**Background**

Pilots who fly aerobatics through live video want a craft small enough for a garden or a sports hall, yet with the punch of a larger one. We need a micro FPV freestyle quadcopter for 2.5-inch propellers, sold ready to fly without battery. It will be crashed often, on grass and on hard floors.

**Goals**

- Full thrust of at least 4 times the take-off weight.
- At least 4 minutes of gentle flight.
- Camera set by hand, from level to at least 35° up, with its angle held in flight.
- Flight on a single cell as well, for practice indoors.
- Propellers changed in the field with one hand tool.
- Settings loaded by micro-USB without opening the frame.

**Constraints**

- 20,000 craft a year.
- At most 70 g without battery.
- At most 170 x 150 mm over the turning propellers.
- Battery: two 650 mAh lithium cells, 34 g together, used in series; 7.6 V nominal, 8.7 V full. They may give 24 A at most, about 180 W. Each has a 2 mm pitch plug. A 10 mm strap must hold them at 5 g.
- Control at 2.4 GHz, analogue video at 5.8 GHz.
- Camera: 14 x 14 mm, 5 mm deep without its lens, with M2 threads in its sides.
- Standard patterns, so that owners can swap parts: circuit boards on 25.5 mm square holes; accessories on 20 mm square M2 holes; motors on four M2 screws on a 9 mm circle; propellers with a 1.5 mm bore and two M2 screws 5 mm apart.
- Dry weather, indoors and outdoors.

# The design

**What each rotor must lift**

At the mass limit the craft takes off at 70 + 34 = 104 g, or 1.02 N. Four times that is 4.1 N, so each rotor owes 1.02 N. I design the structure for 1.2 N a rotor. The battery, at 5 g, pulls with 0.034 x 9.81 x 5 = 1.7 N.

Ducts round the propellers would protect them. Four nylon rings 66 mm across, 8 mm high and 1 mm thick weigh 7.6 g, though, and I have at most 3.9 g to spare. I leave the propellers open and make them easy to change. Their blades can cut, so the motors stop on disarming and on loss of the signal.

**Fitting four discs round a camera**

I put the motors on a 110 mm diagonal. In a square, the axes would lie 77.8 mm apart and the tips would reach to 7.2 mm from the middle plane. The camera alone is 7 mm to each side, and its holders need more. So I stretch the layout sideways: 87 mm across and 67.3 mm along. The propellers measure 63.4 mm over the tips, which leaves 3.9 mm between front and rear discs and 1.3 mm beside the camera's holders. Diagonal pairs turn the same way, so that a speed difference between the pairs gives yaw.

The frame is two 2 mm plates on three standoffs. The lower one carries motors, boards and camera; the upper one carries the battery on a rubber pad, with slots for the strap. The camera sets the space between them: its body swings through a diagonal of √(14² + 5²) = 14.9 mm, so the standoffs are 16 mm long.

Each arm is a 5.5 mm beam and a 3.2 to 3.6 mm brace with a window between, which lets the propeller's wash through. Even if the beam alone took 1.2 N at the full 55 mm from the centre, it would see 66 N mm over 3.7 mm³, or 18 MPa. Carbon laminate would be much stronger in a crash, but it conducts and screens the radio. Phenolic laminate does neither, but an arm of it may break, and the craft will crash often. The lower plate is therefore glass-epoxy laminate, about three times as strong in bending and just as open to radio, for 3.6 g more. The upper plate has no arms and is phenolic. Both plates are routed, and the window corners are rounded to suit the cutter.

**Speed without a gearbox**

Brushed motors with gears would wear. I drive each propeller directly from a brushless outrunner wound for 7,000 rpm/V. At 24 A the cells, plug and lead lose 24 x 0.075 = 1.8 V, and each motor with its switches loses 6 x 0.19 = 1.14 V. Some 4.65 V remain, for about 32,500 rpm.

Torque is 1.36 mN m per ampere: 8.2 mN m at 6 A and 5.5 mN m at the lasting 4 A. The peak gives 28 W at the shaft. A disc of this size ideally needs 13 W for 1.1 N, so the propeller must be about 47% efficient, which I count on but must test. A winding of 5,000 rpm/V would reach 29,000 rpm and 0.9 N at best, which is too little.

The stator has nine teeth and the rotor twelve magnets, with an air gap of 0.2 mm. Seven stamped sheets of 0.35 mm electrical steel make the core. Sheets of 0.2 mm would lose less in eddy currents, but would take twelve to a core. At 4 A, winding, wires and switches lose 16 x 0.19 = 3 W, so the bell has vents and the foot has scallops for the wash.

Two 1.5 x 4 x 2 mm ball bearings sit in a turned aluminium base. The shaft is headed, hardened and ground. Thrust pulls it upward, and a clip under the lower bearing takes the load. The bell cap is turned aluminium, with a turned steel ring to close the magnets' field.

The propellers are moulded in nylon, which bends in a strike and flows into thin blades. Two moulds are needed, one for each hand.

**Boards between the arms**

Two 32 mm boards stand over each other on silicone grommets, which keep the motors' vibration from the gyro. I turn them 45°, so that each edge faces an arm and the three motor wires come straight up into it. The lower board holds controller, gyro, receiver and four speed controllers; the upper one holds the video transmitter under a shield can. The wires are soldered, because plugs that fit there bear only 1 to 3 A against 6 A.

One sagging cell can't run the gate drivers, so a step-up converter holds their rail at 7.2 V or more. The USB socket faces down, into an 8 x 11.5 mm window in the lower plate. A second window bares the boot button.

**The nose and the tail**

Two moulded nylon cheeks slide on the front standoffs and clamp the camera with one screw each. The screws are also its pivot. Lugs stop it at level and at 40°.

At the tail, a moulded TPU holder grips the rear standoff and carries the video antenna behind the battery. Its strut is 5.5 x 4.5 mm, since a soft one could let the antenna lean into the propellers, 8.5 mm away on each side. The battery's two wires are tied to it, so that a pull on the plug doesn't reach the solder. With full cells a short would draw 8.7 / 0.075 = 116 A and could start a fire, so a 25 A chip fuse links the plug's two sockets, under the lead's sleeve. There it guards the lead as well as the boards. The motor wires lie on the arms under cloth tape. The board-to-board lead has four poles and the camera's has three, so they can't be swapped.

**Putting it together**

Stack screws go up through the lower plate and are locked with nuts. The finished motors follow, held from below by 4 mm screws that end flush with the 2 mm foot and can't touch a winding. Then come the lower board, its soldering, the upper board, standoffs, camera, antenna and battery lead. The top plate closes the frame, and the propellers go on last, after the test under power.

**Against the brief**

- Thrust: an estimated 1.1 N a rotor, 4.4 N against 1.02 N at the mass limit, or 4.3 times. To be tested.
- Flight time: hover takes an estimated 1.6 A a rotor, and the electronics about 0.5 A, so at most 6.9 A in all. With 80% of 0.65 Ah that is at least 4.5 minutes. To be tested.
- Camera: 0 to 40°, where level to 35° is asked, met. The angle is held by friction alone; its hold in flight is to be tested.
- One cell: hover at 15,300 rpm needs 2.19 V, and about 3.0 V with the losses, so it should fly. To be tested; it also needs a shorting plug in the free socket, and one is packed with every craft. It has the same plug as the cells, so it can't be pushed on to a cell.
- Propeller change: two screws and a 1.3 mm key, met.
- USB through the lower plate: met.
- Mass without battery: 66.1 g of the 70 g allowed, but the model's boards are bare. Not shown yet: the chips and solder must be added up from the parts lists before release, and may weigh 3.9 g at most.
- Size over the propellers: 150.4 x 130.7 mm within 170 x 150 mm, met.
- Current: the firmware reads a shunt and holds the sum to 24 A, which is 182 W at 7.6 V. To be tested.
- Battery plugs: a twin socket at 2 mm pitch joins the cells in series, so the fit is met; its heat at 24 A is open, as told below.
- Dry weather: the boards lie open, which this allows; met.
- Strap: the slots are 12.2 mm long and take it; its hold at 5 g is to be tested.
- Radio at 2.4 and 5.8 GHz: provided, to be tested.
- Standard patterns: boards on 25.5 mm and accessories on 20 mm squares, motors on a 9 mm circle, propellers with a 1.5 mm bore and screws 5 mm apart, camera on M2 side screws; met.
- Volume: stamping, heading and moulding suit 20,000 craft; turning and routing take machine time for every piece. Not costed.

Some weak spots remain. An arm may break in a hard crash, and that means a new lower plate; crash tests must prove the laminate. The battery plug's pins bear about 9 A for good, so full throttle is for bursts of seconds. The firmware reckons the plug's heat from the shunt and cuts the current to 9 A before the plug overheats, which still covers the 6.9 A of hover; a test must give the limit. A blown fuse means a new battery lead. A motor at 4 A may warm by 40 to 80 K, which must be measured. A new motor has to be soldered in. The 1.3 mm beside the cheeks is tight, and a bent propeller may touch.

**Burning plugs and broken arms**

Besides the adding up of the boards' parts, two tests hold up the release. One must give the heat limit for the battery plug, and show that the fuse bears full throttle and opens on a short. The other must crash the craft on grass and on hard floors, to prove the arms.

design.py (build123d, millimetres) builds the pieces and their assembly, and ends with product, the parts list, where each made piece names the folder of its shop programs. Its other words: bodies: what moves as one, the first standing still; joins: how the copies of a body hold; joints: a tree, each at 0 in the pose drawn; holds_by: the pair that keeps a setting, or hand, or load; stops: copies that meet at the end of a range; cables: drawn only; order: each copy with the way it comes from, and how far; show: about six seconds of the product at work; in_place: wound, tied or threaded where it sits; carries: the load of its use; yearly: how many are made in a year; spec: the ratings, loads, sizes and flows of such a product; drives: what moves each axis; tools: tool points with their payload; balances: it walks, flies, swims or balances. Part 1 of 2:

FILE: design.py
"""2.5-inch FPV freestyle quadcopter. The nose points to -y, the craft's left to +x."""

import functools
import math

from build123d import *


# ---- Fasteners
M2, M2_PITCH, M2_CLEAR = 2.0, 0.4, 2.2
BUTTON_D, BUTTON_H, HEX_KEY = 3.5, 1.3, 1.3  # M2 of the ISO 7380 pattern
SUNK_D = 4.0  # DIN 7991 M2
NUT_AF, NUT_H = 4.0, 1.6  # ISO 4032 M2
MOTOR_SCREW_L, CAMERA_SCREW_L, FRAME_SCREW_L, PROP_SCREW_L, STACK_SCREW_L = 4, 4, 6, 7, 15  # lengths

# ---- Frame
WHEELBASE, TRACK = 110, 87
MOTOR_X, MOTOR_Y = TRACK / 2, math.sqrt(WHEELBASE**2 - TRACK**2) / 2
# Rotors 1 to 4: name, side (left is +), end (tail is +), sense from above (anticlockwise is +), angle of the screw line
ROTORS = [("rear right", -1, 1, -1, 6), ("front right", -1, -1, 1, 128), ("front left", 1, -1, -1, 71), ("rear left", 1, 1, 1, 177)]
PLATE_T, STANDOFF_D, STANDOFF_L, STANDOFF_THREAD = 2.0, 3.5, 16, 5
PLATE_Z = BUTTON_H
DECK_Z = PLATE_Z + PLATE_T
ROOF_Z = DECK_Z + STANDOFF_L
TOP_Z = ROOF_Z + PLATE_T
POST_X, POST_Y, TAIL_POST_Y = 8, -30, 27
POSTS = [(POST_X, POST_Y), (-POST_X, POST_Y), (0, TAIL_POST_Y)]
ARM_W, ARM_OFFSET = 5.5, 6.4  # the beam's middle line passes the centre at ARM_OFFSET
# Outlines are corners (x, y, radius) of the left half; ARM and ARM_WINDOW repeat at the front
ARM = [(19.6, 6.6, 3), (39.3, 26.3, 6), (47, 26.8, 1), (47.3, 29.8, 1.5), (51.7, 30.6, 3)]
FRONT_CLAW = [(40.2, -37.4, 6), (40.5, -45.4, 0.8), (51.7, -43.2, 10)]
REAR_CLAW = [(51.7, 46, 10), (42.5, 49, 0.8), (41.5, 38.4, 6)]
ARM_WINDOW = [(37.3, 32.1, 1.1), (8.2, 15.9, 3.8), (13.8, 8.6, 3.8)]
CHIN = [(0, -47.6, 25), (9.6, -50.7, 1.2), (12.2, -21.8, 4)]
WAIST = (21.9, 0, 8)
TAIL = [(4.5, 18, 5.5), (4, 31, 3.5)]
MOTOR_RELIEF_D = 4
USB_WINDOW = (8, 11.5, 1.5)  # takes a micro-B plug's grip, and its twin bares the boot button; width, length, corner radius
TOP = [(0, -40.3, 14), (9.2, -44.7, 1.3), (9.7, -35.5, 15), (11.1, -30, 7), (9.9, -25, 10), (9.9, -18, 12), (12.7, -11.7, 5),
       (11.3, -6, 15), (11.3, 3, 15), (13.1, 9.2, 2), (3.5, 17, 18), (3.5, 32.3, 0.5), (0, 29.8, 4)]
CAMERA_WINDOW, CAMERA_WINDOW_Y = (9.4, 7.6, 2.3), -34.6
FRONT_WINDOW = [(0, -22.5, 1.5), (5.2, -11.4, 1.2), (0, -9.6, 6)]
MIDDLE_WINDOW, MIDDLE_WINDOW_Y = (6.8, 7, 2), -1
REAR_WINDOW = [(5.3, 8.8, 1.2), (0, 21, 1.5)]
STRAP_SLOT, STRAP_X = (2, 12.2, 0.8), 9  # for the 10 mm strap that comes off with the battery
SPARE_PITCH, SPARE_Y = 20, -1.4  # 20 x 20 M2 board pattern
PAD = [(0, -30, 4), (7.8, -16, 3), (7.8, -10, 10), (6.7, -2, 30), (7.8, 7, 10), (7.8, 13.5, 3), (0, 27.3, 3)]
PAD_T = 1.0

# ---- Motor 1202.5, 7000 rpm/V, 9 teeth and 12 magnets; heights from the foot
FOOT_PCD, FOOT_D, FOOT_H = 9, 12.6, 2.0  # four M2 on a 9 mm circle
SCALLOP_D, SCALLOP_R = 4.6, 5.6
SHOULDER_D, STATOR_Z, TUBE_D, TUBE_TOP, LAND_D = 6.2, 3.3, 4.96, 6.3, 3.3
SHAFT_D, BEARING_D, BEARING_H = 1.5, 4, 2  # bearing 681X
SEAT_D = BEARING_D - 0.01  # N7
JOURNAL_D = SHAFT_D - 0.01  # h6; it slides through the bearings, whose bores lie up to 0.008 under size
INNER_RING_D, OUTER_RING_BORE, BALL_CIRCLE, BALL_D, BALL_PLAY = 2.2, 2.3, 2.7, 0.8, 0.03
LEAD_IN = 0.1
TEETH, SHEETS, SHEET_T = 9, 7, 0.35
STATOR_D, STATOR_BORE, YOKE_D, TOOTH_W, SHOE_R, SHOE_W = 12, 5, 6.6, 1.2, 5.3, 3.1
STACK_H = SHEETS * SHEET_T
COAT_T = 0.1  # epoxy on the stack's ends and in its slots, between the steel and the wire
COIL_FROM, COIL_TO, COIL_ROOT_W, COIL_TIP_W, COIL_END = 3.45, SHOE_R - COAT_T, 2.4, 3.5, 0.6
STAR_R, STAR_T, LEAD_R, LEAD_Z = 4.2, 0.3, 5.4, 1.2
BELL_D, RING_BORE, RING_Z, RING_H = 15.5, 14.2, 2.9, 4.1
MAGNETS, MAGNET_ARC, MAGNET_H, AIR_GAP, GLUE = 12, 24, 3, 0.2, 0.02
SPIGOT_H, COMB_H, RIM_H, CAP_RECESS_D, CAP_HUB_D, BELL_TOP = 1.0, 0.8, 0.6, 12.6, 8.2, 9.0  # the spigot ends in a comb that spaces the magnets
RING_TOP = RING_Z + RING_H
VENTS, VENT_R, VENT_W, VENT_ARC = 6, 5.25, 2.0, 26
WASHER_D, WASHER_BORE, WASHER_T = 2.2, 1.55, 0.2
FLANGE_D, FLANGE_H, CAP_BORE, CAP_LEAD_IN = 2.6, 0.5, 2, 0.15  # the cap is pressed down to the shaft's flange, and its reamed bore lets the 1.5 end through
FLANGE_Z = TUBE_TOP + WASHER_T
CAP_FLOOR = FLANGE_Z + FLANGE_H
CLIP_D, CLIP_T, GROOVE_D, GROOVE_W = 3, 0.3, 1.24, 0.4  # E-ring JIS B 2805 1.2
SHAFT_FROM, SHAFT_TO, SHAFT_CHAMFER, SHAFT_PRESS = -1.6, 12.6, 0.15, 0.02  # H7/s6; flange and groove alone set the end play, 0.1

# ---- Propeller 2.5 x 1.9 x 3, T-mount: 1.5 mm bore, two M2 screws 5 mm apart
HUB_D, HUB_H, HUB_EDGE, HUB_BORE, PROP_PITCH_D, DRAFT = 10, 5, 0.5, SHAFT_D, 5, 1.0
HUB_BORE_H = 3.8  # the hub is closed over the shaft
POCKET_D, POCKET_R, POCKET_H = 2.2, 2.9, 3.8  # two pockets under the hub
BLADES, BLADE_ANGLE, CAMBER = 3, -17, 0.04
EDGE_T, NOSE_L, TAPER_L = 0.2, 0.5, 0.8  # the tips and the short taper are as thin as the melt allows
# Stations: distance along the blade, leading edge y and z, trailing edge y and z, thickness. From 14 outward the pitch is 48 mm.
BLADE = [(3.4, 3.0, 3.8, -3.0, 1.4, 1.8), (6, 4.5, 5.5, -5.1, 0.8, 1.5), (8.5, 5.4, 6.7, -6.4, 0.5, 1.2), (11, 5.5, 7.2, -5.9, 0.6, 1.0),
         (14, 5.0, 6.7, -4.8, 1.5, 0.85), (18, 3.9, 6.1, -4.4, 2.6, 0.75), (22, 2.4, 5.6, -5.1, 3.0, 0.7), (26, 0.2, 4.8, -6.3, 2.9, 0.65),
         (28.8, -2.3, 4.0, -7.2, 2.7, 0.6), (30.7, -5.8, 3.0, -7.9, 2.5, 0.6)]

# ---- Camera, 14 mm nano size with M2 side threads, and its cheeks
CAMERA_W, CAMERA_H, CAMERA_T, CAMERA_WALL, CAMERA_THREAD = 14, 14, 5, 0.8, 3
PIVOT_Y, PIVOT_Z, TILT, TILT_MOST = -41.3, DECK_Z + STANDOFF_L / 2, 20, 40
CAMERA_PLUG_T, CAMERA_PLUG_Z, LENS_THREAD, LENS_PITCH, LENS_IN = 1.5, 3, 7, 0.35, 2  # M7 x 0.35 lens mount
LENS_UP, COLLAR_D, COLLAR_H, LENS_D, LENS_H, BEZEL_D, GLASS_D = 0.8, 10.4, 1.2, 8.4, 3.6, 5.4, 2.2
LOCK_RING_D, LOCK_RING_H, FLUTES, FLUTE_D = 9.4, 0.5, 12, 0.6
EAR_X, EAR_D, EAR_H = 6, 1.8, 0.5  # a screw on each side of the lens holder
EAR_SCREW_D, EAR_PITCH, EAR_SCREW_L, EAR_HEAD_D, EAR_HEAD_H = 1, 0.25, 1.7, 1.5, 0.5  # M1
SLEEVE_D, SLEEVE_BORE, CHEEK_TIP_X, SPOT_D, SPOT_X = 5.4, 3.6, 8.7, 4.2, 8.5
CHEEK = [(POST_Y, 0, 0), (-46.4, 0, 0.8), (-45.6, 10.5, 7), (-39.5, STANDOFF_L, 2), (POST_Y, STANDOFF_L, 0)]  # y, height, radius
CHEEK_WINDOW = [(-33, 1.5, 0.6), (-39.3, 5.2, 0.6), (-33, 10, 0.6)]
CHEEK_POCKET, CHEEK_POCKET_DEPTH = [(-33, 11.6, 0.6), (-41.4, 11.6, 0.6), (-38.6, 14.6, 0.6), (-33, 14.6, 0.6)], 1.0
LUG_D, LUG_H, LUG_R = 2.0, (CAMERA_W + SLEEVE_D) / 2 - POST_X, 5.5  # tilt stops, flush with the sleeve; the lower one takes the gate

# ---- Boards, on the 25.5 x 25.5 pattern, set diamond-wise
BOARD_W, BOARD_T, BOARD_R, BOARD_PITCH, BOARD_HOLE, BOARD_TURN = 32, 1.0, 3.2, 25.5, 3, 45
STACK_R = BOARD_PITCH / math.sqrt(2)
STACK = [(STACK_R, 0), (0, STACK_R), (-STACK_R, 0), (0, -STACK_R)]
GROMMET_D, GROMMET_BORE, GROMMET_FOOT, GROMMET_HEAD, SQUEEZE = 4.4, M2, 2.7, 1.1, 0.25  # free sizes, and what the nuts take off each end
GROMMET_H = GROMMET_FOOT + BOARD_T + GROMMET_HEAD
FLIGHT_Z = DECK_Z + NUT_H + GROMMET_FOOT - SQUEEZE
VIDEO_Z = FLIGHT_Z + GROMMET_H - 2 * SQUEEZE
TOP_NUT_Z = VIDEO_Z + BOARD_T + GROMMET_HEAD - SQUEEZE
CAN_W, CAN_L, CAN_H, CAN_T, CAN_BEND, CAN_Y, CAN_VENT_D, CAN_VENT_X = 28, 15, 2.2, 0.2, 0.2, 0.3, 1.2, 9
CAN_RELIEF = CAN_T + CAN_BEND + 0.2
CAN_NOTCH_W, CAN_NOTCH_H = 2.4, 0.7  # lets the antenna's track out under the rear wall
CAN_PAD, CAN_PAD_T = (14, 12, 1), 0.5  # width, length, corner radius
# Hirose DF52, poles at 0.8, 1.5 A each with 28 AWG. The socket's width beyond its poles, depth and height; the plug's likewise, its reach, height and grip
LINK_SOCKET, LINK_PLUG = (2.2, 2.8, 1.75), (1.0, 2.0, 1.15, 2.0)
HARNESS_POLES, CAMERA_POLES, CAMERA_PLUG_W = 4, 3, 5.4  # they differ, so that the two leads can't be swapped; the last is the plug on the camera's back
LINK_PITCH, LINK_MOUTH, LINK_LEAD_IN, PLUG_GRIP = 0.8, 15.4, 0.2, 0.04
# Each mouth lies at a board's edge, so that the grip stands out: the way that it faces, and how far it lies to the left of the edge's middle
FLIGHT_LINK, VIDEO_LINK, CAMERA_LINK = (-135, 6), (-135, -4.5), (-45, -3.5)
COAX_AT, COAX_TURN, COAX_SOCKET_D, COAX_PLUG_H, COAX_TAIL = (3.6, 11.3), 90, 2.0, 2.3, 3  # U.FL
# Places on the flight board, whose +x and +y edges face the rear arms
USB_AT, USB_SOCKET = (4.1, -4.1, 45), (7.8, 2.9, 4.9)  # micro-B, upright
BOOT_AT = (-5.2, -0.4)  # the button lies over the bottom plate's right window
BATTERY_TAB = [(BOARD_W / 2, 16.8, BOARD_R), (12.3, 20.5, 2), (2.5, 20.5, 2), (-2, BOARD_W / 2, 2)]  # stands out from under the video board
BATTERY_PADS, BATTERY_HOLE = [(4, 18), (11.6, 18)], 1.8  # plus, minus
PHASE_HOLE, PHASE_PITCH, PHASE_R, PHASE_OFFSET = 0.9, 2, 14, 3.5  # three to an edge, set off toward the arm
AERIAL_PAD, AERIAL_HOLE = (14.9, 9.7), 0.6  # for a quarter-wave wire, 31 long

# ---- Tail
ANTENNA_D, ANTENNA_L, ANTENNA_LEAN, ANTENNA_AT, STEM_D, STEM_L = 7.2, 16, 15, (0, 38.7, 17.5), 3, 7.5
BARB = 0.35  # on the ferrule at the end of the stem
HOLDER_D, HOLDER_L, HOLDER_GRIP, STEM_STRAPS = 5.5, 6, 0.2, 3
STRUT_W, STRUT_H, STRUT_RISE = HOLDER_D, 4.5, 30  # from the holder's sleeve to the stem's seat, stiff enough to keep the antenna out of the propellers
PEG_D, PEG_Y, PEG_L, TOE_W, TOE_H = M2, 3.6, 1.8, 3, 1.5  # a peg in the bottom plate keeps the holder from turning
TIE_AT, TIE_W, TIE_T, TIE_HEAD, TIE_BITE = (0, 32.2, 15.4), 1.8, 0.6, 2.4, 0.05
LEAD_D, PHASE_D, SIGNAL_D, COAX_D, BEND = 1.8, 0.8, 0.6, 1.1, 3.1  # 20, 26 and 28 AWG; a bend's radius, in diameters
TIED_PLUS, TIED_MINUS = [(TIE_BITE - (STRUT_W + LEAD_D) / 2, k * LEAD_D) for k in (0, 1)]  # against the strut's right side; in the tie's plane, from the strut's middle
RIBBON_OFFSET = 1.2  # the three phase wires lie on the side of the arm that their holes are on
HARNESS_LOOP = 3.3  # how far the harness stands out from its plugs
PLUG_AT, PLUG_TURN = (15.8, 27.8, 36.6), (20, 43, -24)
PLUG_W, PLUG_T, PLUG_L, PLUG_GAP, PLUG_PITCH, PLUG_PIN = 8.6, 5.2, 9.4, 0.5, 2, 1.0  # two single-cell sockets at 2 mm pitch
PLUG_CHAMFER, PLUG_KEY, PLUG_NOTCH = 1.3, (2.4, 0.5, 5), (0.9, 1.2, 1.5)  # width, depth and length of each socket's keyway and of its two notches
CAPACITOR_D, CAPACITOR_L, CAPACITOR_AT, CAPACITOR_LEG = 5, 11, (-2.8, -2.4), 2.5
LEG_D, LEG_PITCH, CUP_D, CUP_DEPTH = 0.5, 2, 0.55, 2
FUSE = (1.6, 3.2, 0.6)  # chip of size 1206 on the plug's back; width, length, height
PLUS_AT, MINUS_AT, SHRINK_T, SHRINK_OVER = (-3.5, 1.2), (-1.8, 2.1), 0.2, 3
TAPE_W, TAPE_T, TAPE_AT = 15, 0.25, 30.3

ON_BASE = (Align.CENTER, Align.CENTER, Align.MIN)
UNDER_BASE = (Align.CENTER, Align.CENTER, Align.MAX)


def polar(r, degrees):
    return r * math.cos(math.radians(degrees)), r * math.sin(math.radians(degrees))


def both_sides(half):
    """The corners of a whole outline from those of its left half."""
    return half + [(-x, y, r) for x, y, r in reversed(half) if x]


def rounded(corners):
    """A face from corners (x, y, radius): straight lines and tangent arcs."""
    spots, runs = [Vector(x, y) for x, y, _ in corners], []
    for k, (spot, (_, _, r)) in enumerate(zip(spots, corners)):
        back, on = (spots[k - 1] - spot).normalized(), (spots[(k + 1) % len(spots)] - spot).normalized()
        half = math.radians(back.get_angle(on)) / 2
        reach = r / math.tan(half)
        runs.append((spot + back * reach, spot + (back + on).normalized() * (r / math.sin(half) - r), spot + on * reach))
    edges = []
    for run, following in zip(runs, runs[1:] + runs[:1]):
        if (run[0] - run[2]).length > 1e-6:
            edges.append(Edge.make_three_point_arc(*run))
        edges.append(Edge.make_line(run[2], following[0]))
    face = Face(Wire(edges))
    return face if face.normal_at().Z > 0 else -face


def turned(profile):
    """A sketch of (radius, height) points in the XZ plane, to revolve about Z."""
    with BuildSketch(Plane.XZ) as section:
        Polygon(*profile, align=None)
    return section.sketch


def motor_places():
    return [(side * MOTOR_X, end * MOTOR_Y) for _, side, end, _, _ in ROTORS]


def foot_holes():
    return [(x + dx, y + dy) for x, y in motor_places() for dx, dy in (polar(FOOT_PCD / 2, a) for a in range(0, 360, 90))]


def spare_holes():
    return [(i * SPARE_PITCH / 2, SPARE_Y + j * SPARE_PITCH / 2) for i in (1, -1) for j in (1, -1)]


def deck_windows():
    """The three windows that the top plate and its pad share."""
    with BuildSketch() as windows:
        add([rounded(both_sides(FRONT_WINDOW)), rounded(both_sides(REAR_WINDOW))])
        with Locations((0, MIDDLE_WINDOW_Y)):
            RectangleRounded(*MIDDLE_WINDOW)
    return windows.sketch


FLIGHT_BOARD = Location((0, 0, FLIGHT_Z), (0, 0, BOARD_TURN))
VIDEO_BOARD = Location((0, 0, VIDEO_Z))
USB_X = (FLIGHT_BOARD * Pos(*USB_AT[:2])).position.X
HEADINGS = [math.degrees(math.atan2(end, side)) for _, side, end, _, _ in ROTORS]  # outward along each arm
HANDS = [side * end for _, side, end, _, _ in ROTORS]  # + where the diagonal lies to the left of the arm, looking outward


def phase_hole(k, n):
    """On the flight board, the hole for one wire of motor k; n counts from -1 to 1 toward the right, looking outward."""
    place = Rot(0, 0, HEADINGS[k] - BOARD_TURN) * Pos(PHASE_R, -HANDS[k] * PHASE_OFFSET - n * PHASE_PITCH)
    return tuple(place.position)[:2]


# ---- Frame pieces
def make_bottom_plate():
    front_arm = [(x, -y, r) for x, y, r in reversed(ARM)]
    with BuildPart() as plate:
        with BuildSketch():
            add(rounded(both_sides(CHIN + FRONT_CLAW + front_arm + [WAIST] + ARM + REAR_CLAW + TAIL)))
            for _, side, end, _, _ in ROTORS:
                add(rounded([(side * x, end * y, r) for x, y, r in ARM_WINDOW]), mode=Mode.SUBTRACT)
            with Locations((USB_X, 0), (-USB_X, 0)):
                RectangleRounded(*USB_WINDOW, mode=Mode.SUBTRACT)
        extrude(amount=PLATE_T)
        with Locations(*motor_places()):
            Hole(MOTOR_RELIEF_D / 2)
        with Locations(*foot_holes(), *STACK, *POSTS, (0, TAIL_POST_Y - PEG_Y)):
            Hole(M2_CLEAR / 2)
    return plate.part


def make_top_plate():
    windows = deck_windows()
    with BuildPart() as plate:
        with BuildSketch():
            add(rounded(both_sides(TOP)))
            add(windows, mode=Mode.SUBTRACT)
            with Locations((0, CAMERA_WINDOW_Y)):
                RectangleRounded(*CAMERA_WINDOW, mode=Mode.SUBTRACT)
            with Locations((STRAP_X, SPARE_Y), (-STRAP_X, SPARE_Y)):
                RectangleRounded(*STRAP_SLOT, mode=Mode.SUBTRACT)
        extrude(amount=PLATE_T)
        with Locations(*[(x, y, PLATE_T) for x, y in POSTS + spare_holes()]):
            CounterSinkHole(M2_CLEAR / 2, SUNK_D / 2, counter_sink_angle=90)
    return plate.part


def make_battery_pad():
    windows = deck_windows()
    with BuildPart() as pad:
        with BuildSketch():
            add(rounded(both_sides(PAD)))
            add(windows, mode=Mode.SUBTRACT)
        extrude(amount=PAD_T)
    return pad.part


def make_standoff():
    with BuildPart() as standoff:
        Cylinder(STANDOFF_D / 2, STANDOFF_L, align=ON_BASE)
        chamfer(standoff.edges().filter_by(GeomType.CIRCLE), 2 * LEAD_IN)
        Cylinder((M2 - M2_PITCH) / 2, STANDOFF_L, align=ON_BASE, mode=Mode.SUBTRACT)
        with Locations((0, 0, 0), (0, 0, STANDOFF_L - STANDOFF_THREAD)):
            Cylinder(M2 / 2, STANDOFF_THREAD, align=ON_BASE, mode=Mode.SUBTRACT)
    return standoff.part


def tilt_lugs():
    """Where the camera's back meets a lug (y, height): looking level, and looking furthest up."""
    behind = (CAMERA_T + LUG_D) / 2
    spots = [Vector(behind, -LUG_R), Vector(behind, LUG_R).rotate(Axis.Z, -TILT_MOST)]
    return [(PIVOT_Y + spot.X, PIVOT_Z - DECK_Z + spot.Y) for spot in spots]


def make_sleeve_core():
    """The drafted bore of a left cheek's sleeve."""
    with BuildPart() as core:
        with Locations((POST_X, POST_Y)):
            Cone(SLEEVE_BORE / 2 + STANDOFF_L * math.tan(math.radians(DRAFT / 2)), SLEEVE_BORE / 2, STANDOFF_L, align=ON_BASE)
    return core.part


@functools.cache
def make_left_cheek():
    inner, tip, bore = CAMERA_W / 2, CHEEK[1][0], make_sleeve_core()
    with BuildPart() as cheek:
        with BuildSketch(Plane.YZ.offset(inner)):
            add(rounded(CHEEK))
            add(rounded(CHEEK_WINDOW), mode=Mode.SUBTRACT)
        extrude(amount=SLEEVE_D)
        with BuildSketch():  # the wall thins from the sleeve to the nose
            Polygon((inner, POST_Y), (inner, tip), (CHEEK_TIP_X, tip), (POST_X + SLEEVE_D / 2 - 2 * LEAD_IN, POST_Y), align=None)
        extrude(amount=STANDOFF_L, mode=Mode.INTERSECT)
        with Locations((POST_X, POST_Y)):
            Cylinder(SLEEVE_D / 2, STANDOFF_L, align=ON_BASE)
        add(bore, mode=Mode.SUBTRACT)
        with Locations(Plane.YZ.offset(SPOT_X) * Pos(PIVOT_Y, PIVOT_Z - DECK_Z)):
            Cylinder(SPOT_D / 2, SLEEVE_D, align=ON_BASE, mode=Mode.SUBTRACT)
            Hole(M2_CLEAR / 2)
        with BuildSketch(Plane.YZ.offset(inner)):
            add(rounded(CHEEK_POCKET))
        extrude(amount=CHEEK_POCKET_DEPTH, mode=Mode.SUBTRACT)
        with BuildSketch(Plane.YZ.offset(inner)):
            with Locations(*tilt_lugs()):
                Circle(LUG_D / 2)
        extrude(amount=-LUG_H)
    return cheek.part


def make_right_cheek():
    left = make_left_cheek()
    with BuildPart() as cheek:
        add(left)
        mirror(about=Plane.YZ, mode=Mode.REPLACE)
    return cheek.part


ANTENNA = Location(ANTENNA_AT, (-ANTENNA_LEAN, 0, 0))
HOLDER = Location((0, TAIL_POST_Y, DECK_Z))
TIE = Location(TIE_AT, (STRUT_RISE, 0, 0))
STEM_SEAT = HOLDER.inverse() * ANTENNA


def make_stem_channel(k):
    """The stem's seat is three U-shaped channels, one over the other, open to the left and to the right in turn."""
    bore, high, side = STEM_D - HOLDER_GRIP, HOLDER_L / STEM_STRAPS, (-1) ** k
    with BuildPart() as channel:
        with BuildSketch(Plane(STEM_SEAT).offset(-k * high)):
            Circle(bore / 2)
            with Locations((side * HOLDER_D / 2, 0)):
                Rectangle(HOLDER_D, bore)
        extrude(amount=-high)
    return channel.part


def make_antenna_holder():
    channels = [make_stem_channel(k) for k in range(STEM_STRAPS)]
    middle, seat, under = (HOLDER.inverse() * TIE).position, STEM_SEAT.position, (STEM_SEAT * Pos(0, 0, -2 * HOLDER_L)).position
    with BuildPart() as holder:
        Cylinder(HOLDER_D / 2, STANDOFF_L, align=ON_BASE)
        with Locations(STEM_SEAT):
            Cylinder(HOLDER_D / 2, HOLDER_L, align=UNDER_BASE)
        with BuildSketch(Plane.YZ):
            with Locations(Location((middle.Y, middle.Z), STRUT_RISE)):
                Rectangle(STANDOFF_L, STRUT_H)
            Polygon((0, 0), (under.Y, under.Z), (seat.Y, seat.Z), (0, STANDOFF_L), align=None, mode=Mode.INTERSECT)
        extrude(amount=STRUT_W / 2, both=True)
        with BuildSketch():
            SlotCenterPoint((0, -PEG_Y / 2), (0, 0), TOE_W)
        extrude(amount=TOE_H)
        with Locations((0, -PEG_Y)):
            Cylinder(PEG_D / 2, PEG_L, align=UNDER_BASE)
        Hole((STANDOFF_D - HOLDER_GRIP) / 2)
        add(channels, mode=Mode.SUBTRACT)
    return holder.part


# ---- Motor pieces, all about the motor's axis with the foot at z = 0
def make_motor_base():
    seat, tube = SEAT_D / 2, TUBE_D / 2
    section = turned([(seat + LEAD_IN, 0), (FOOT_D / 2, 0), (FOOT_D / 2, FOOT_H), (SHOULDER_D / 2, FOOT_H), (SHOULDER_D / 2, STATOR_Z),
                      (tube, STATOR_Z), (tube, TUBE_TOP - LEAD_IN), (tube - LEAD_IN, TUBE_TOP), (seat + LEAD_IN, TUBE_TOP), (seat, TUBE_TOP - LEAD_IN),
                      (seat, TUBE_TOP - BEARING_H), (LAND_D / 2, TUBE_TOP - BEARING_H), (LAND_D / 2, BEARING_H), (seat, BEARING_H), (seat, LEAD_IN)])
    with BuildPart() as base:
        revolve(section, Axis.Z)
        with PolarLocations(SCALLOP_R, 4):  # the lead leaves by the scallop on +x
            Cylinder(SCALLOP_D / 2, FOOT_H, align=ON_BASE, mode=Mode.SUBTRACT)
        with PolarLocations(FOOT_PCD / 2, 4, start_angle=45):
            Cylinder(M2 / 2, FOOT_H, align=ON_BASE, mode=Mode.SUBTRACT)
    return base.part


def stator_outline(more=0):
    """Yoke, teeth and shoes, with that much more on the slots' walls."""
    with BuildSketch() as outline:
        Circle(YOKE_D / 2 + more)
        with PolarLocations(0, TEETH):
            Rectangle(SHOE_R, TOOTH_W + 2 * more, align=(Align.MIN, Align.CENTER))
        with PolarLocations(SHOE_R - more, TEETH):
            Rectangle(STATOR_D / 2 - SHOE_R + 1, SHOE_W + 2 * more, align=(Align.MIN, Align.CENTER))
        Circle(STATOR_D / 2, mode=Mode.INTERSECT)
        Circle(STATOR_BORE / 2, mode=Mode.SUBTRACT)
    return outline.sketch


def make_stator_sheet():
    outline = stator_outline()
    with BuildPart() as sheet:
        extrude(outline, amount=SHEET_T)
    return sheet.part


def make_stator_coat():
    """The pole faces, the bore and the seat on the base's shoulder are masked."""
    coated, bare = stator_outline(COAT_T), stator_outline()
    with BuildPart() as coat:
        with BuildSketch(Plane.XY.offset(-COAT_T)):
            add(coated)
            Circle((SHOULDER_D + COAT_T) / 2, mode=Mode.SUBTRACT)
        extrude(amount=STACK_H + 2 * COAT_T)
        extrude(bare, amount=STACK_H, mode=Mode.SUBTRACT)
    return coat.part


def make_winding():
    # 15 turns a tooth, in delta, each coil drawn as one solid
    middle, low, core_h = STATOR_Z + STACK_H / 2, STATOR_Z - COIL_END, STACK_H + 2 * COAT_T
    with BuildPart() as coil:
        for r, wide in ((COIL_FROM, COIL_ROOT_W), (COIL_TO, COIL_TIP_W)):
            with BuildSketch(Plane.YZ.offset(r)), Locations((0, middle)):
                RectangleRounded(wide, core_h + 2 * COIL_END, COIL_END)
        loft()
        with Locations((0, 0, middle)):
            Box(STATOR_D, TOOTH_W + 2 * COAT_T, core_h, mode=Mode.SUBTRACT)
    with BuildPart() as winding:
        with PolarLocations(0, TEETH):
            add(coil.part)
        with BuildSketch(Plane.XY.offset(low + LEAD_IN)):  # the wires from coil to coil
            Circle(STAR_R)
            Circle(COIL_FROM + LEAD_IN, mode=Mode.SUBTRACT)
        extrude(amount=-STAR_T)
        with Locations((STAR_R - LEAD_IN, 0, LEAD_Z - PHASE_D / 2)):  # the three ends, where the lead is soldered on
            Box(LEAD_R - STAR_R + LEAD_IN, 3 * PHASE_D, low - LEAD_Z + PHASE_D / 2 + LEAD_IN / 2, align=(Align.MIN, Align.CENTER, Align.MIN))
    return winding.part


def make_bell_cap():
    spigot, bore, foot = RING_BORE / 2 - GLUE, CAP_BORE / 2, RING_TOP - SPIGOT_H - COMB_H
    section = turned([(bore, CAP_FLOOR + CAP_LEAD_IN), (bore + CAP_LEAD_IN, CAP_FLOOR), (CAP_RECESS_D / 2, CAP_FLOOR), (CAP_RECESS_D / 2, foot),
                      (spigot, foot), (spigot, RING_TOP), (BELL_D / 2, RING_TOP), (BELL_D / 2, RING_TOP + RIM_H), (CAP_HUB_D / 2, BELL_TOP), (bore, BELL_TOP)])
    with BuildPart() as cap:
        revolve(section, Axis.Z)
        with BuildSketch(Plane.XY.offset(foot)):  # a pocket for each magnet's end
            with PolarLocations(-GLUE / math.sin(math.radians(MAGNET_ARC / 2)), MAGNETS):
                Polygon((0, 0), polar(BELL_D, -MAGNET_ARC / 2), polar(BELL_D, MAGNET_ARC / 2), align=None)
        extrude(amount=COMB_H, mode=Mode.SUBTRACT)
        with BuildSketch(Plane.XY.offset(CAP_FLOOR)):
            with PolarLocations(0, VENTS, start_angle=180 / VENTS):
                SlotArc(Edge.make_circle(VENT_R, start_angle=-VENT_ARC / 2, end_angle=VENT_ARC / 2), VENT_W)
        extrude(amount=BELL_TOP, mode=Mode.SUBTRACT)
        with PolarLocations(PROP_PITCH_D / 2, 2):
            Cylinder(M2 / 2, BELL_TOP, align=ON_BASE, mode=Mode.SUBTRACT)
    return cap.part


def make_flux_ring():
    with BuildPart() as ring:
        with BuildSketch(Plane.XY.offset(RING_Z)):
            Circle(BELL_D / 2)
            Circle(RING_BORE / 2, mode=Mode.SUBTRACT)
        extrude(amount=RING_H)
        chamfer(ring.edges().filter_by(GeomType.CIRCLE), LEAD_IN)
    return ring.part


def make_magnet():
    inside, outside, top = STATOR_D / 2 + AIR_GAP, RING_BORE / 2 - GLUE, RING_TOP - SPIGOT_H
    section = turned([(inside, top - MAGNET_H), (outside, top - MAGNET_H), (outside, top), (inside, top)])
    with BuildPart() as magnet:
        revolve(section, Axis.Z, MAGNET_ARC)
    return magnet.part


def shaft_section(stock=0):
    """(radius, height) from end to end, with that much left for grinding: journal, flange, seat for the cap, and the propeller's pilot."""
    journal, seat, flange, c = JOURNAL_D / 2 + stock, (CAP_BORE + SHAFT_PRESS) / 2 + stock, FLANGE_D / 2, SHAFT_CHAMFER
    pilot, shoulder = SHAFT_D / 2 + stock, BELL_TOP - LEAD_IN
    return [(0, SHAFT_FROM), (journal - c, SHAFT_FROM), (journal, SHAFT_FROM + c), (journal, FLANGE_Z - stock), (flange, FLANGE_Z - stock), (flange, CAP_FLOOR + stock),
            (seat, CAP_FLOOR + stock), (seat, shoulder - seat + pilot), (pilot, shoulder), (pilot, SHAFT_TO - c), (pilot - c, SHAFT_TO), (0, SHAFT_TO)]


def make_shaft():
    section = turned(shaft_section())
    with BuildPart() as shaft:
        revolve(section, Axis.Z)
        with BuildSketch(Plane.XY.offset(-WASHER_T)):
            Circle(SHAFT_D)
            Circle(GROOVE_D / 2, mode=Mode.SUBTRACT)
        extrude(amount=-GROOVE_W, mode=Mode.SUBTRACT)
    return shaft.part


def make_bearing_outer_ring():
    # With its shields, and its balls as one ring
    with BuildPart() as ring:
        Cylinder(BEARING_D / 2, BEARING_H, align=ON_BASE)
        Hole(OUTER_RING_BORE / 2)
        with Locations((0, 0, BEARING_H / 2)):
            Torus(BALL_CIRCLE / 2, BALL_D / 2)
    return ring.part


def make_bearing_inner_ring():
    with BuildPart() as ring:
        Cylinder(INNER_RING_D / 2, BEARING_H, align=ON_BASE)
        Hole(SHAFT_D / 2)
        with Locations((0, 0, BEARING_H / 2)):
            Torus(BALL_CIRCLE / 2, BALL_D / 2 + BALL_PLAY, mode=Mode.SUBTRACT)
    return ring.part


def make_washer():
    with BuildPart() as washer:
        Cylinder(WASHER_D / 2, WASHER_T, align=ON_BASE)
        Hole(WASHER_BORE / 2)
    return washer.part


def make_clip():
    with BuildPart() as clip:
        with BuildSketch():
            Circle(CLIP_D / 2)
            Circle(GROOVE_D / 2, mode=Mode.SUBTRACT)
            Polygon((0, -0.4 * GROOVE_D), (CLIP_D, -CLIP_D / 3), (CLIP_D, CLIP_D / 3), (0, 0.4 * GROOVE_D), align=None, mode=Mode.SUBTRACT)
        extrude(amount=CLIP_T)
    return clip.part


# ---- Propellers
def mean_line(station, share):
    """The point of a blade's mean line at that share of the chord from the leading edge."""
    x, y0, z0, y1, z1, _ = station
    return Vector(x, y0 + (y1 - y0) * share, z0 + (z1 - z0) * share + 4 * CAMBER * (y0 - y1) * share * (1 - share))


def blade_side(station, way):
    """The back (1) or the face (-1) of a blade's section: rounded nose, even wall and tapered trailing edge."""
    _, y0, z0, y1, z1, thick = station
    chord = math.hypot(y0 - y1, z0 - z1)
    upright, nose, taper = thick * chord / (y0 - y1), NOSE_L / chord, 1 - TAPER_L / chord
    form = [(0, EDGE_T), (nose, upright), ((nose + taper) / 2, upright), (taper, upright), (1, EDGE_T)]  # share of the chord, height
    leading, *middle, trailing = [mean_line(station, share) + Vector(0, 0, way * high / 2) for share, high in form]
    wall = Edge.make_spline(middle)
    return [Edge.make_tangent_arc(middle[0], -(wall % 0), leading), wall, Edge.make_line(middle[-1], trailing)]


def aerofoil(station):
    back, face = blade_side(station, 1), blade_side(station, -1)
    return Face(Wire([*back, *face, Edge.make_line(back[0] @ 1, face[0] @ 1), Edge.make_line(back[-1] @ 1, face[-1] @ 1)]))


@functools.cache
def make_anticlockwise_propeller():
    with BuildPart() as blade:
        loft([aerofoil(station) for station in BLADE])
    with BuildPart() as propeller:
        Cone(HUB_D / 2, HUB_D / 2 - HUB_H * math.tan(math.radians(DRAFT)), HUB_H, align=ON_BASE)
        fillet(propeller.edges().sort_by(Axis.Z)[-1], HUB_EDGE)
        with PolarLocations(0, BLADES, start_angle=BLADE_ANGLE):
            add(blade.part)
        Cylinder(HUB_BORE / 2, HUB_BORE_H, align=ON_BASE, mode=Mode.SUBTRACT)
        with PolarLocations(PROP_PITCH_D / 2, 2):
            Hole(M2_CLEAR / 2)
        with PolarLocations(POCKET_R, 2, start_angle=90):
            Cone(POCKET_D / 2, POCKET_D / 2 - POCKET_H * math.tan(math.radians(DRAFT)), POCKET_H, align=ON_BASE, mode=Mode.SUBTRACT)
    return propeller.part


def make_clockwise_propeller():
    other_hand = make_anticlockwise_propeller()
    with BuildPart() as propeller:
        add(other_hand)
        mirror(about=Plane.XZ, mode=Mode.REPLACE)
    return propeller.part


# ---- Boards and what stands on them
def make_flight_board():
    corners = [(i * BOARD_W / 2, j * BOARD_W / 2, BOARD_R) for i, j in ((-1, 1), (-1, -1), (1, -1))]
    with BuildPart() as board:
        with BuildSketch():
            add(rounded(corners + BATTERY_TAB))
        extrude(amount=BOARD_T)
        with GridLocations(BOARD_PITCH, BOARD_PITCH, 2, 2):
            Hole(BOARD_HOLE / 2)
        with Locations(*BATTERY_PADS):
            Hole(BATTERY_HOLE / 2)
        with Locations(*[phase_hole(k, n) for k in range(4) for n in (-1, 0, 1)]):
            Hole(PHASE_HOLE / 2)
        with Locations(AERIAL_PAD):
            Hole(AERIAL_HOLE / 2)
    return board.part


def make_video_board():
    with BuildPart() as board:
        with BuildSketch():
            RectangleRounded(BOARD_W, BOARD_W, BOARD_R, rotation=BOARD_TURN)
        extrude(amount=BOARD_T)
        with Locations(*STACK):
            Hole(BOARD_HOLE / 2)
    return board.part


def make_shield_can():
    with BuildPart() as can:
        for plane, across, along in ((Plane.XZ, CAN_W, CAN_L), (Plane.YZ, CAN_L, CAN_W)):  # two channels, each a pair of folded walls
            with BuildSketch(plane) as channel:
                RectangleRounded(across, 2 * CAN_H, CAN_BEND + CAN_T)
                RectangleRounded(across - 2 * CAN_T, 2 * (CAN_H - CAN_T), CAN_BEND, mode=Mode.SUBTRACT)
                Rectangle(across, CAN_H, align=(Align.CENTER, Align.MAX), mode=Mode.SUBTRACT)
            extrude(channel.sketch, amount=along / 2 - CAN_RELIEF, both=True)
        with Locations((CAN_VENT_X, 0), (-CAN_VENT_X, 0)):
            Hole(CAN_VENT_D / 2)
        with Locations((COAX_AT[0], CAN_L / 2)):
            Box(CAN_NOTCH_W, 4 * CAN_T, CAN_NOTCH_H, align=ON_BASE, mode=Mode.SUBTRACT)
    return can.part


def make_shield_pad():
    with BuildPart() as pad:
        with BuildSketch():
            RectangleRounded(*CAN_PAD)
        extrude(amount=CAN_PAD_T)
    return pad.part


def make_grommet():
    with BuildPart() as grommet:
        Cylinder(GROMMET_D / 2, GROMMET_H, align=ON_BASE)
        chamfer(grommet.edges().filter_by(GeomType.CIRCLE), 0.3)
        with BuildSketch(Plane.XY.offset(GROMMET_FOOT)):
            Circle(GROMMET_D)
            Circle(BOARD_HOLE / 2, mode=Mode.SUBTRACT)
        extrude(amount=BOARD_T, mode=Mode.SUBTRACT)
        Hole(GROMMET_BORE / 2)
    return grommet.part


def plug_tongue(poles, wider=0):
    """The keyed section of a signal plug, in the plane of its socket's mouth."""
    wide, high = poles * LINK_PITCH + LINK_PLUG[0] + wider, LINK_PLUG[2]
    with BuildSketch(Plane.YZ) as tongue, Locations((0, LINK_SOCKET[2] / 2)):
        Rectangle(wide, high)
        with Locations((wide / 2, high / 2)):
            Rectangle(high / 2, high / 2, mode=Mode.SUBTRACT)
    return tongue.sketch


def make_signal_socket(poles=HARNESS_POLES):
    """A side-entry socket that stands on z = 0, with its mouth at the origin facing +x."""
    (ends, deep, high), tongue = LINK_SOCKET, plug_tongue(poles)
    with BuildPart() as housing:
        Box(deep, poles * LINK_PITCH + ends, high, align=(Align.MAX, Align.CENTER, Align.MIN))
        extrude(tongue, amount=-LINK_PLUG[1], mode=Mode.SUBTRACT)
        chamfer(housing.faces().sort_by(Axis.X)[-1].inner_wires()[0].edges(), LINK_LEAD_IN)
    return housing.part


def make_signal_plug(poles=HARNESS_POLES):
    (ends, reach, high, grip), tongue = LINK_PLUG, plug_tongue(poles, wider=PLUG_GRIP)
    with BuildPart() as housing:
        extrude(tongue, amount=-reach)
        chamfer(housing.faces().sort_by(Axis.X)[0].edges(), LINK_LEAD_IN)
        with Locations((0, 0, LINK_SOCKET[2] / 2)):
            Box(grip, poles * LINK_PITCH + ends + 0.6, high, align=(Align.MIN, Align.CENTER, Align.CENTER))
    return housing.part


def make_camera_socket():
    return make_signal_socket(CAMERA_POLES)


def make_camera_plug():
    return make_signal_plug(CAMERA_POLES)


def make_usb_socket():
    wide, thick, high = USB_SOCKET
    with BuildPart() as socket:
        with BuildSketch():
            RectangleRounded(wide, thick, 0.8)
        extrude(amount=high)
        with BuildSketch(Plane.XY.offset(high)):
            RectangleRounded(6.9, 1.85, 0.5)
            Rectangle(5, 0.6, mode=Mode.SUBTRACT)
        extrude(amount=-3.5, mode=Mode.SUBTRACT)
    return socket.part


def make_coax_socket():
    with BuildPart() as socket:
        Box(2.6, 2.6, 0.35, align=ON_BASE)
        Cylinder(COAX_SOCKET_D / 2, 1.25, align=ON_BASE)
    return socket.part


def make_coax_plug():
    with BuildPart() as plug:
        with Locations((0, 0, 0.4)):
            Cylinder(COAX_SOCKET_D / 2 + 0.3, COAX_PLUG_H - 0.4, align=ON_BASE)
        with Locations((0, 0, COAX_PLUG_H)):
            Box(COAX_TAIL, 1.4, 1.3, align=(Align.MIN, Align.CENTER, Align.MAX))
        Cylinder((COAX_SOCKET_D - PLUG_GRIP) / 2, 1.25, align=ON_BASE, mode=Mode.SUBTRACT)
    return plug.part


# ---- Camera, about its pivot, looking along -y
FACE = Plane.XZ.offset(CAMERA_T / 2) * Pos(0, LENS_UP)


def make_camera_body():
    with BuildPart() as body:
        with BuildSketch(Plane.XZ):
            RectangleRounded(CAMERA_W, CAMERA_H, 0.8)
        extrude(amount=CAMERA_T / 2, both=True)
        with BuildSketch(Plane.XZ.offset(-CAMERA_T / 2)):  # the room for the sensor board
            Rectangle(CAMERA_W - 2 * CAMERA_WALL, CAMERA_H - 2 * CAMERA_WALL)
        extrude(amount=BOARD_T, mode=Mode.SUBTRACT)
        with Locations(FACE):
            Cylinder(COLLAR_D / 2, COLLAR_H, align=ON_BASE)
            with GridLocations(2 * EAR_X, 0, 2, 1):
                Cylinder(EAR_D / 2, EAR_H, align=ON_BASE)
                Hole(EAR_SCREW_D / 2, EAR_SCREW_L - EAR_H)
            Hole(LENS_THREAD / 2)
        with Locations(Plane.YZ.offset(CAMERA_W / 2), -Plane.YZ.offset(-CAMERA_W / 2)):
            Hole(M2 / 2, CAMERA_THREAD)
    return body.part


def make_camera_lens():
    barrel, front = LENS_D / 2, COLLAR_H + LENS_H
    section = turned([(0, -LENS_IN), (LENS_THREAD / 2, -LENS_IN), (LENS_THREAD / 2, COLLAR_H), (LOCK_RING_D / 2, COLLAR_H), (LOCK_RING_D / 2, COLLAR_H + LOCK_RING_H),
                      (barrel, COLLAR_H + LOCK_RING_H), (barrel, front - 1.4), (BEZEL_D / 2 + 0.3, front - 0.5), (BEZEL_D / 2, front),
                      (BEZEL_D / 2 - 0.5, front), (GLASS_D / 2, front - 0.4), (GLASS_D / 2, front - 0.8), (0, front - 0.6)])
    with BuildPart() as upright:
        revolve(section, Axis.Z)
        with BuildSketch(Plane.XY.offset(front)), PolarLocations(barrel, FLUTES):  # the grip for focusing
            Circle(FLUTE_D / 2)
        extrude(amount=2 * LOCK_RING_H - LENS_H, mode=Mode.SUBTRACT)
    with BuildPart() as lens, Locations(FACE):
        add(upright.part)
    return lens.part


def make_lens_screw():
    with BuildPart() as screw:
        Cylinder(EAR_HEAD_D / 2, EAR_HEAD_H, align=ON_BASE)
        fillet(screw.edges().sort_by(Axis.Z)[-1], EAR_HEAD_H / 2)
        Cylinder(EAR_SCREW_D / 2, EAR_SCREW_L, align=UNDER_BASE)
        with Locations((0, 0, EAR_HEAD_H)), PolarLocations(0, 2, angular_range=180):
            Box(0.9, 0.25, 0.3, align=UNDER_BASE, mode=Mode.SUBTRACT)
    return screw.part


def make_camera_board():
    with BuildPart() as board:
        with BuildSketch(Plane.XZ.offset(-CAMERA_T / 2)):
            Rectangle(CAMERA_W - 2 * CAMERA_WALL, CAMERA_H - 2 * CAMERA_WALL)
        extrude(amount=BOARD_T)
        with BuildSketch(Plane.XZ.offset(BOARD_T - CAMERA_T / 2)), Locations((0, LENS_UP)):  # the image sensor
            Rectangle(4.6, 4.6)
        extrude(amount=0.6)
        with BuildSketch(Plane.XZ.offset(-CAMERA_T / 2)), Locations((0, CAMERA_PLUG_Z)):  # the lead's plug
            Rectangle(CAMERA_PLUG_W, LINK_SOCKET[2])
        extrude(amount=-CAMERA_PLUG_T)
    return board.part


# ---- Tail, lead and tape
def make_antenna():
    with BuildPart() as antenna:
        Cylinder(ANTENNA_D / 2, ANTENNA_L, align=ON_BASE)
        fillet(antenna.edges().filter_by(GeomType.CIRCLE), 0.8)
        Cylinder(STEM_D / 2, HOLDER_L, align=UNDER_BASE)
        with Locations((0, 0, -STEM_L)):
            Cone(STEM_D / 2 - BARB, STEM_D / 2 + BARB, STEM_L - HOLDER_L, align=ON_BASE)
    return antenna.part


def make_battery_plug():
    """Two sockets back to back, with no link but the fuse, which would else be bypassed; the wires enter at z = 0."""
    with BuildPart() as plug:
        with BuildSketch() as pair, GridLocations(0, PLUG_T + PLUG_GAP, 1, 2):
            Rectangle(PLUG_W, PLUG_T)
        extrude(pair.sketch, amount=PLUG_L)
        chamfer([e for e in plug.edges().filter_by(Axis.Z) if abs(e.center().Y) > PLUG_T], PLUG_CHAMFER)
        with Locations((0, 0, PLUG_L)):
            with GridLocations(0, 2 * PLUG_T + PLUG_GAP - PLUG_KEY[1], 1, 2):
                Box(*PLUG_KEY, align=UNDER_BASE, mode=Mode.SUBTRACT)
            with GridLocations(PLUG_W - PLUG_NOTCH[0], PLUG_T - PLUG_NOTCH[1], 2, 2):
                Box(*PLUG_NOTCH, align=UNDER_BASE, mode=Mode.SUBTRACT)
        Box(PLUG_W - 2, PLUG_GAP, PLUG_L - 2, align=ON_BASE)
        with Locations((0, 0, PLUG_L)), GridLocations(PLUG_PITCH, PLUG_T + PLUG_GAP, 2, 2):
            Hole(PLUG_PIN / 2, PLUG_L / 2)
        with Locations(CAPACITOR_AT), GridLocations(LEG_PITCH, 0, 2, 1):
            Cylinder(CUP_D / 2, CUP_DEPTH, align=ON_BASE, mode=Mode.SUBTRACT)
    return plug.part


def make_fuse():
    """Soldered between the tails of one pin from each socket, it joins the cells in series."""
    with BuildPart() as fuse:
        with Locations((PLUG_PITCH / 2, 0)):
            Box(*FUSE, align=UNDER_BASE)
    return fuse.part


def make_capacitor():
    with BuildPart() as capacitor:
        with Locations((*CAPACITOR_AT, -CAPACITOR_LEG)):
            Cylinder(CAPACITOR_D / 2, CAPACITOR_L, align=UNDER_BASE)
            fillet(capacitor.edges().filter_by(GeomType.CIRCLE), 0.4)
            with Locations((0, 0, -1.6)):
                Torus(CAPACITOR_D / 2 + 0.2, 0.5, mode=Mode.SUBTRACT)
            with GridLocations(LEG_PITCH, 0, 2, 1):
                Cylinder(LEG_D / 2, CAPACITOR_LEG + CUP_DEPTH, align=ON_BASE)
    return capacitor.part


def band(circles, thick):
    """The section of a band drawn tight round circles (x, y, radius), given anticlockwise."""
    def hull(more):
        edges, normals = [], []
        for (x0, y0, r0), (x1, y1, r1) in zip(circles, circles[1:] + circles[:1]):
            normals.append(math.degrees(math.atan2(y1 - y0, x1 - x0) - math.acos((r0 - r1) / math.hypot(x1 - x0, y1 - y0))))
        on = lambda c, a: Vector(c[0], c[1]) + Vector(*polar(c[2] + more, a))
        for k, circle in enumerate(circles):
            start, end = normals[k - 1], normals[k - 1] + (normals[k] - normals[k - 1]) % 360
            edges.append(Edge.make_three_point_arc(on(circle, start), on(circle, (start + end) / 2), on(circle, end)))
            edges.append(Edge.make_line(on(circle, end), on(circles[(k + 1) % len(circles)], end)))
        return Wire(edges)
    return Face(hull(thick), [hull(0)])


def make_lead_sleeve():
    """Shrunk round the capacitor and the wires, it flares over their joints on to the plug."""
    bundle = band([(*CAPACITOR_AT, CAPACITOR_D / 2), (*MINUS_AT, LEAD_D / 2 + LEAD_IN), (*PLUS_AT, LEAD_D / 2 + LEAD_IN)], SHRINK_T)
    x, y = PLUG_W / 2 - PLUG_CHAMFER, PLUG_T + PLUG_GAP / 2 - PLUG_CHAMFER
    cuff = band([(i * x, j * y, PLUG_CHAMFER + GLUE) for i, j in ((-1, -1), (1, -1), (1, 1), (-1, 1))], SHRINK_T)
    neck = Pos(0, 0, -CAPACITOR_LEG) * bundle
    with BuildPart() as sleeve:
        loft([Face(face.outer_wire()) for face in (neck, cuff)], ruled=True)
        loft([Face(face.inner_wires()[0]) for face in (neck, cuff)], ruled=True, mode=Mode.SUBTRACT)
        extrude(neck, amount=CAPACITOR_L, dir=(0, 0, -1))
        extrude(cuff, amount=SHRINK_OVER, dir=(0, 0, 1))
    return sleeve.part

def make_cable_tie():
    """Drawn tight round the strut and the two battery wires, so that it bites into their silicone."""
    half, high, edge, wire = STRUT_W / 2, STRUT_H / 2, 0.02, LEAD_D / 2 - TIE_BITE
    with BuildPart() as tie:
        with BuildSketch(Plane.XZ):
            add(band([(half, -high, edge), (half, high, edge), (*TIED_MINUS, wire), (*TIED_PLUS, wire), (-half, -high, edge)], TIE_T))
        extrude(amount=TIE_W / 2, both=True)
        with Locations((half + TIE_T / 2, 0, 0)):
            Box(TIE_HEAD, TIE_W + 0.4, TIE_HEAD, align=(Align.MIN, Align.CENTER, Align.CENTER))
    return tie.part


def make_arm_tape():
    """One turn round an arm and its three wires; the arm runs along x, its top at z = 0."""
    half, edge, wire = ARM_W / 2, 0.03, PHASE_D / 2 + LEAD_IN
    with BuildPart() as tape:
        with BuildSketch(Plane.YZ):
            add(band([(half, -PLATE_T, edge), (half, 0, edge), (RIBBON_OFFSET + PHASE_D, wire, wire), (RIBBON_OFFSET - PHASE_D, wire, wire), (-half, 0, edge), (-half, -PLATE_T, edge)], TAPE_T))
        extrude(amount=TAPE_W / 2, both=True)
    return tape.part


# ---- Fasteners
def make_button_screw(length):
    with BuildPart() as screw:
        with BuildSketch(Plane.XZ):
            with BuildLine():
                Polyline((1, BUTTON_H), (0, BUTTON_H), (0, -length), (M2 / 2 - 0.2, -length), (M2 / 2, 0.2 - length), (M2 / 2, 0), (BUTTON_D / 2, 0), (BUTTON_D / 2, 0.3))
                RadiusArc((BUTTON_D / 2, 0.3), (1, BUTTON_H), -1.6)
            make_face()
        revolve(axis=Axis.Z)
        with BuildSketch(Plane.XY.offset(BUTTON_H)):
            RegularPolygon(HEX_KEY / 2, 6, major_radius=False)
        extrude(amount=-0.9, mode=Mode.SUBTRACT)
    return screw.part


def make_top_screw():
    section = turned([(0, -FRAME_SCREW_L), (M2 / 2 - 0.2, -FRAME_SCREW_L), (M2 / 2, 0.2 - FRAME_SCREW_L), (M2 / 2, (M2 - SUNK_D) / 2), (SUNK_D / 2, 0), (0, 0)])
    with BuildPart() as screw:
        revolve(section, Axis.Z)
        with BuildSketch():
            RegularPolygon(HEX_KEY / 2, 6, major_radius=False)
        extrude(amount=-0.8, mode=Mode.SUBTRACT)
    return screw.part


def make_nut():
    with BuildPart() as nut:
        with BuildSketch():
            RegularPolygon(NUT_AF / 2, 6, major_radius=False)
        extrude(amount=NUT_H)
        section = turned([(M2 / 2, 0), (NUT_AF / 2, 0), (NUT_AF / 2 + 0.4, 0.3), (NUT_AF / 2 + 0.4, NUT_H - 0.3), (NUT_AF / 2, NUT_H), (M2 / 2, NUT_H)])
        revolve(section, Axis.Z, mode=Mode.INTERSECT)
    return nut.part


# ---- Places
FLIP = Rot(180, 0, 0)
STATORS = [Location((x, y, DECK_Z), (0, 0, heading + 180)) for (x, y), heading in zip(motor_places(), HEADINGS)]
BELLS = [Location((x, y, DECK_Z), (0, 0, rotor[4])) for (x, y), rotor in zip(motor_places(), ROTORS)]
ARMS = [Rot(0, 0, heading) * Pos(0, -hand * ARM_OFFSET, DECK_Z) for hand, heading in zip(HANDS, HEADINGS)]
LINK_SOCKETS = [Rot(0, 0, heading) * Pos(LINK_MOUTH, left, z) * side
                for (heading, left), z, side in ((FLIGHT_LINK, FLIGHT_Z + BOARD_T, Pos()), (VIDEO_LINK, VIDEO_Z, FLIP), (CAMERA_LINK, VIDEO_Z, FLIP))]
USB = FLIGHT_BOARD * Pos(*USB_AT[:2]) * Rot(0, 0, USB_AT[2]) * FLIP
COAX = VIDEO_BOARD * Pos(*COAX_AT, BOARD_T) * Rot(0, 0, COAX_TURN)
CAN = VIDEO_BOARD * Pos(0, CAN_Y, BOARD_T)
CAMERA = Location((0, PIVOT_Y, PIVOT_Z), (-TILT, 0, 0))
EARS = [Location(FACE) * Pos(side * EAR_X, 0, EAR_H) for side in (1, -1)]
PLUG = Location(PLUG_AT, PLUG_TURN)
BEARING_SEATS = [Pos(0, 0, 0), Pos(0, 0, TUBE_TOP - BEARING_H)]

if __name__ == "__main__":
    standoff, base, sheet, coat, winding = make_standoff(), make_motor_base(), make_stator_sheet(), make_stator_coat(), make_winding()
    cap, flux_ring, magnet, shaft, clip = make_bell_cap(), make_flux_ring(), make_magnet(), make_shaft(), make_clip()
    outer_ring, inner_ring = make_bearing_outer_ring(), make_bearing_inner_ring()
    washer, grommet, nut, tape, top_screw = make_washer(), make_grommet(), make_nut(), make_arm_tape(), make_top_screw()
    clockwise, anticlockwise = make_clockwise_propeller(), make_anticlockwise_propeller()
    motor_screw, camera_screw, frame_screw, prop_screw, stack_screw = map(make_button_screw, (MOTOR_SCREW_L, CAMERA_SCREW_L, FRAME_SCREW_L, PROP_SCREW_L, STACK_SCREW_L))
    link_socket, link_plug, lens_screw = make_signal_socket(), make_signal_plug(), make_lens_screw()
    assembly = Compound(children=[
        Pos(0, 0, PLATE_Z) * make_bottom_plate(),  # Bottom plate-1
        Pos(0, 0, ROOF_Z) * make_top_plate(),  # Top plate-1
        Pos(0, 0, TOP_Z) * make_battery_pad(),  # Battery pad-1
        *[Pos(x, y, DECK_Z) * standoff for x, y in POSTS],  # Standoff
        *[Pos(x, y, PLATE_Z) * FLIP * frame_screw for x, y in POSTS],  # Frame screw
        *[Pos(x, y, TOP_Z) * top_screw for x, y in POSTS],  # Top screw
        *[place * base for place in STATORS],  # Motor base
        *[Pos(x, y, PLATE_Z) * FLIP * motor_screw for x, y in foot_holes()],  # Motor screw
        *[place * Pos(0, 0, STATOR_Z + k * SHEET_T) * sheet for place in STATORS for k in range(SHEETS)],  # Stator sheet
        *[place * Pos(0, 0, STATOR_Z) * coat for place in STATORS],  # Stator coat
        *[place * winding for place in STATORS],  # Winding
        *[place * seat * outer_ring for place in STATORS for seat in BEARING_SEATS],  # Bearing outer ring
        *[place * seat * inner_ring for place in BELLS for seat in BEARING_SEATS],  # Bearing inner ring
        *[place * shaft for place in BELLS],  # Shaft
        *[place * Pos(0, 0, z) * washer for place in BELLS for z in (-WASHER_T, TUBE_TOP)],  # Shaft washer
        *[place * Pos(0, 0, -WASHER_T - CLIP_T) * clip for place in BELLS],  # Shaft clip
        *[place * cap for place in BELLS],  # Bell cap
        *[place * flux_ring for place in BELLS],  # Flux ring
        *[place * Rot(0, 0, k * 360 / MAGNETS - MAGNET_ARC / 2) * magnet for place in BELLS for k in range(MAGNETS)],  # Magnet
        *[place * Pos(0, 0, BELL_TOP) * clockwise for place in BELLS[0::2]],  # Clockwise propeller
        *[place * Pos(0, 0, BELL_TOP) * anticlockwise for place in BELLS[1::2]],  # Anticlockwise propeller
        *[place * Pos(way * PROP_PITCH_D / 2, 0, BELL_TOP + HUB_H) * prop_screw for place in BELLS for way in (1, -1)],  # Propeller screw
        *[place * Pos(TAPE_AT, 0) * Rot(0, 0, 90 - 90 * hand) * tape for place, hand in zip(ARMS, HANDS)],  # Arm tape
        *[Pos(x, y, PLATE_Z) * FLIP * stack_screw for x, y in STACK],  # Stack screw
        *[Pos(x, y, DECK_Z) * nut for x, y in STACK],  # Stack nut
        *[Pos(x, y, TOP_NUT_Z) * nut for x, y in STACK],  # Top nut
        *[Pos(x, y, z - GROMMET_FOOT) * grommet for z in (FLIGHT_Z, VIDEO_Z) for x, y in STACK],  # Grommet
        FLIGHT_BOARD * make_flight_board(),  # Flight board-1
        USB * make_usb_socket(),  # USB socket-1
        VIDEO_BOARD * make_video_board(),  # Video board-1
        *[place * link_socket for place in LINK_SOCKETS[:2]],  # Signal socket
        *[place * link_plug for place in LINK_SOCKETS[:2]],  # Signal plug
        LINK_SOCKETS[2] * make_camera_socket(),  # Camera socket-1
        LINK_SOCKETS[2] * make_camera_plug(),  # Camera plug-1
        COAX * make_coax_socket(),  # Antenna socket-1
        COAX * make_coax_plug(),  # Antenna plug-1
        CAN * make_shield_can(),  # Shield can-1
        CAN * Pos(0, 0, CAN_H) * make_shield_pad(),  # Shield pad-1
        Pos(0, 0, DECK_Z) * make_left_cheek(),  # Left cheek-1
        Pos(0, 0, DECK_Z) * make_right_cheek(),  # Right cheek-1
        CAMERA * make_camera_body(),  # Camera body-1
        CAMERA * make_camera_lens(),  # Camera lens-1
        *[CAMERA * ear * lens_screw for ear in EARS],  # Lens screw
        CAMERA * make_camera_board(),  # Camera board-1
        *[CAMERA * Pos(way * SPOT_X, 0) * Rot(0, way * 90, 0) * camera_screw for way in (1, -1)],  # Camera screw
        HOLDER * make_antenna_holder(),  # Antenna holder-1
        ANTENNA * make_antenna(),  # Antenna-1
        TIE * make_cable_tie(),  # Cable tie-1
        PLUG * make_battery_plug(),  # Battery plug-1
        PLUG * make_fuse(),  # Fuse-1
        PLUG * make_capacitor(),  # Capacitor-1
        PLUG * make_lead_sleeve(),  # Lead sleeve-1
    ])


# ---- The product
def spot(place, x=0, y=0, z=0):
    return list((place * Pos(x, y, z)).position)


def way(place, x=0, y=0, z=0):
    return list(((place * Pos(x, y, z)).position - place.position).normalized())


def copies(piece, count, group=0):
    """The names of count copies of a piece; with group, the next count each time."""
    return [f"{piece}-{group * count + k + 1}" for k in range(count)]


def propeller(k):
    return f"{'Anticlockwise' if ROTORS[k][3] > 0 else 'Clockwise'} propeller-{k // 2 + 1}"


def rotor_copies(k):
    singles = [f"{piece}-{k + 1}" for piece in ("Bell cap", "Shaft", "Flux ring", "Shaft clip")]
    return [*singles, propeller(k), *copies("Magnet", MAGNETS, k), *copies("Bearing inner ring", 2, k), *copies("Shaft washer", 2, k), *copies("Propeller screw", 2, k)]
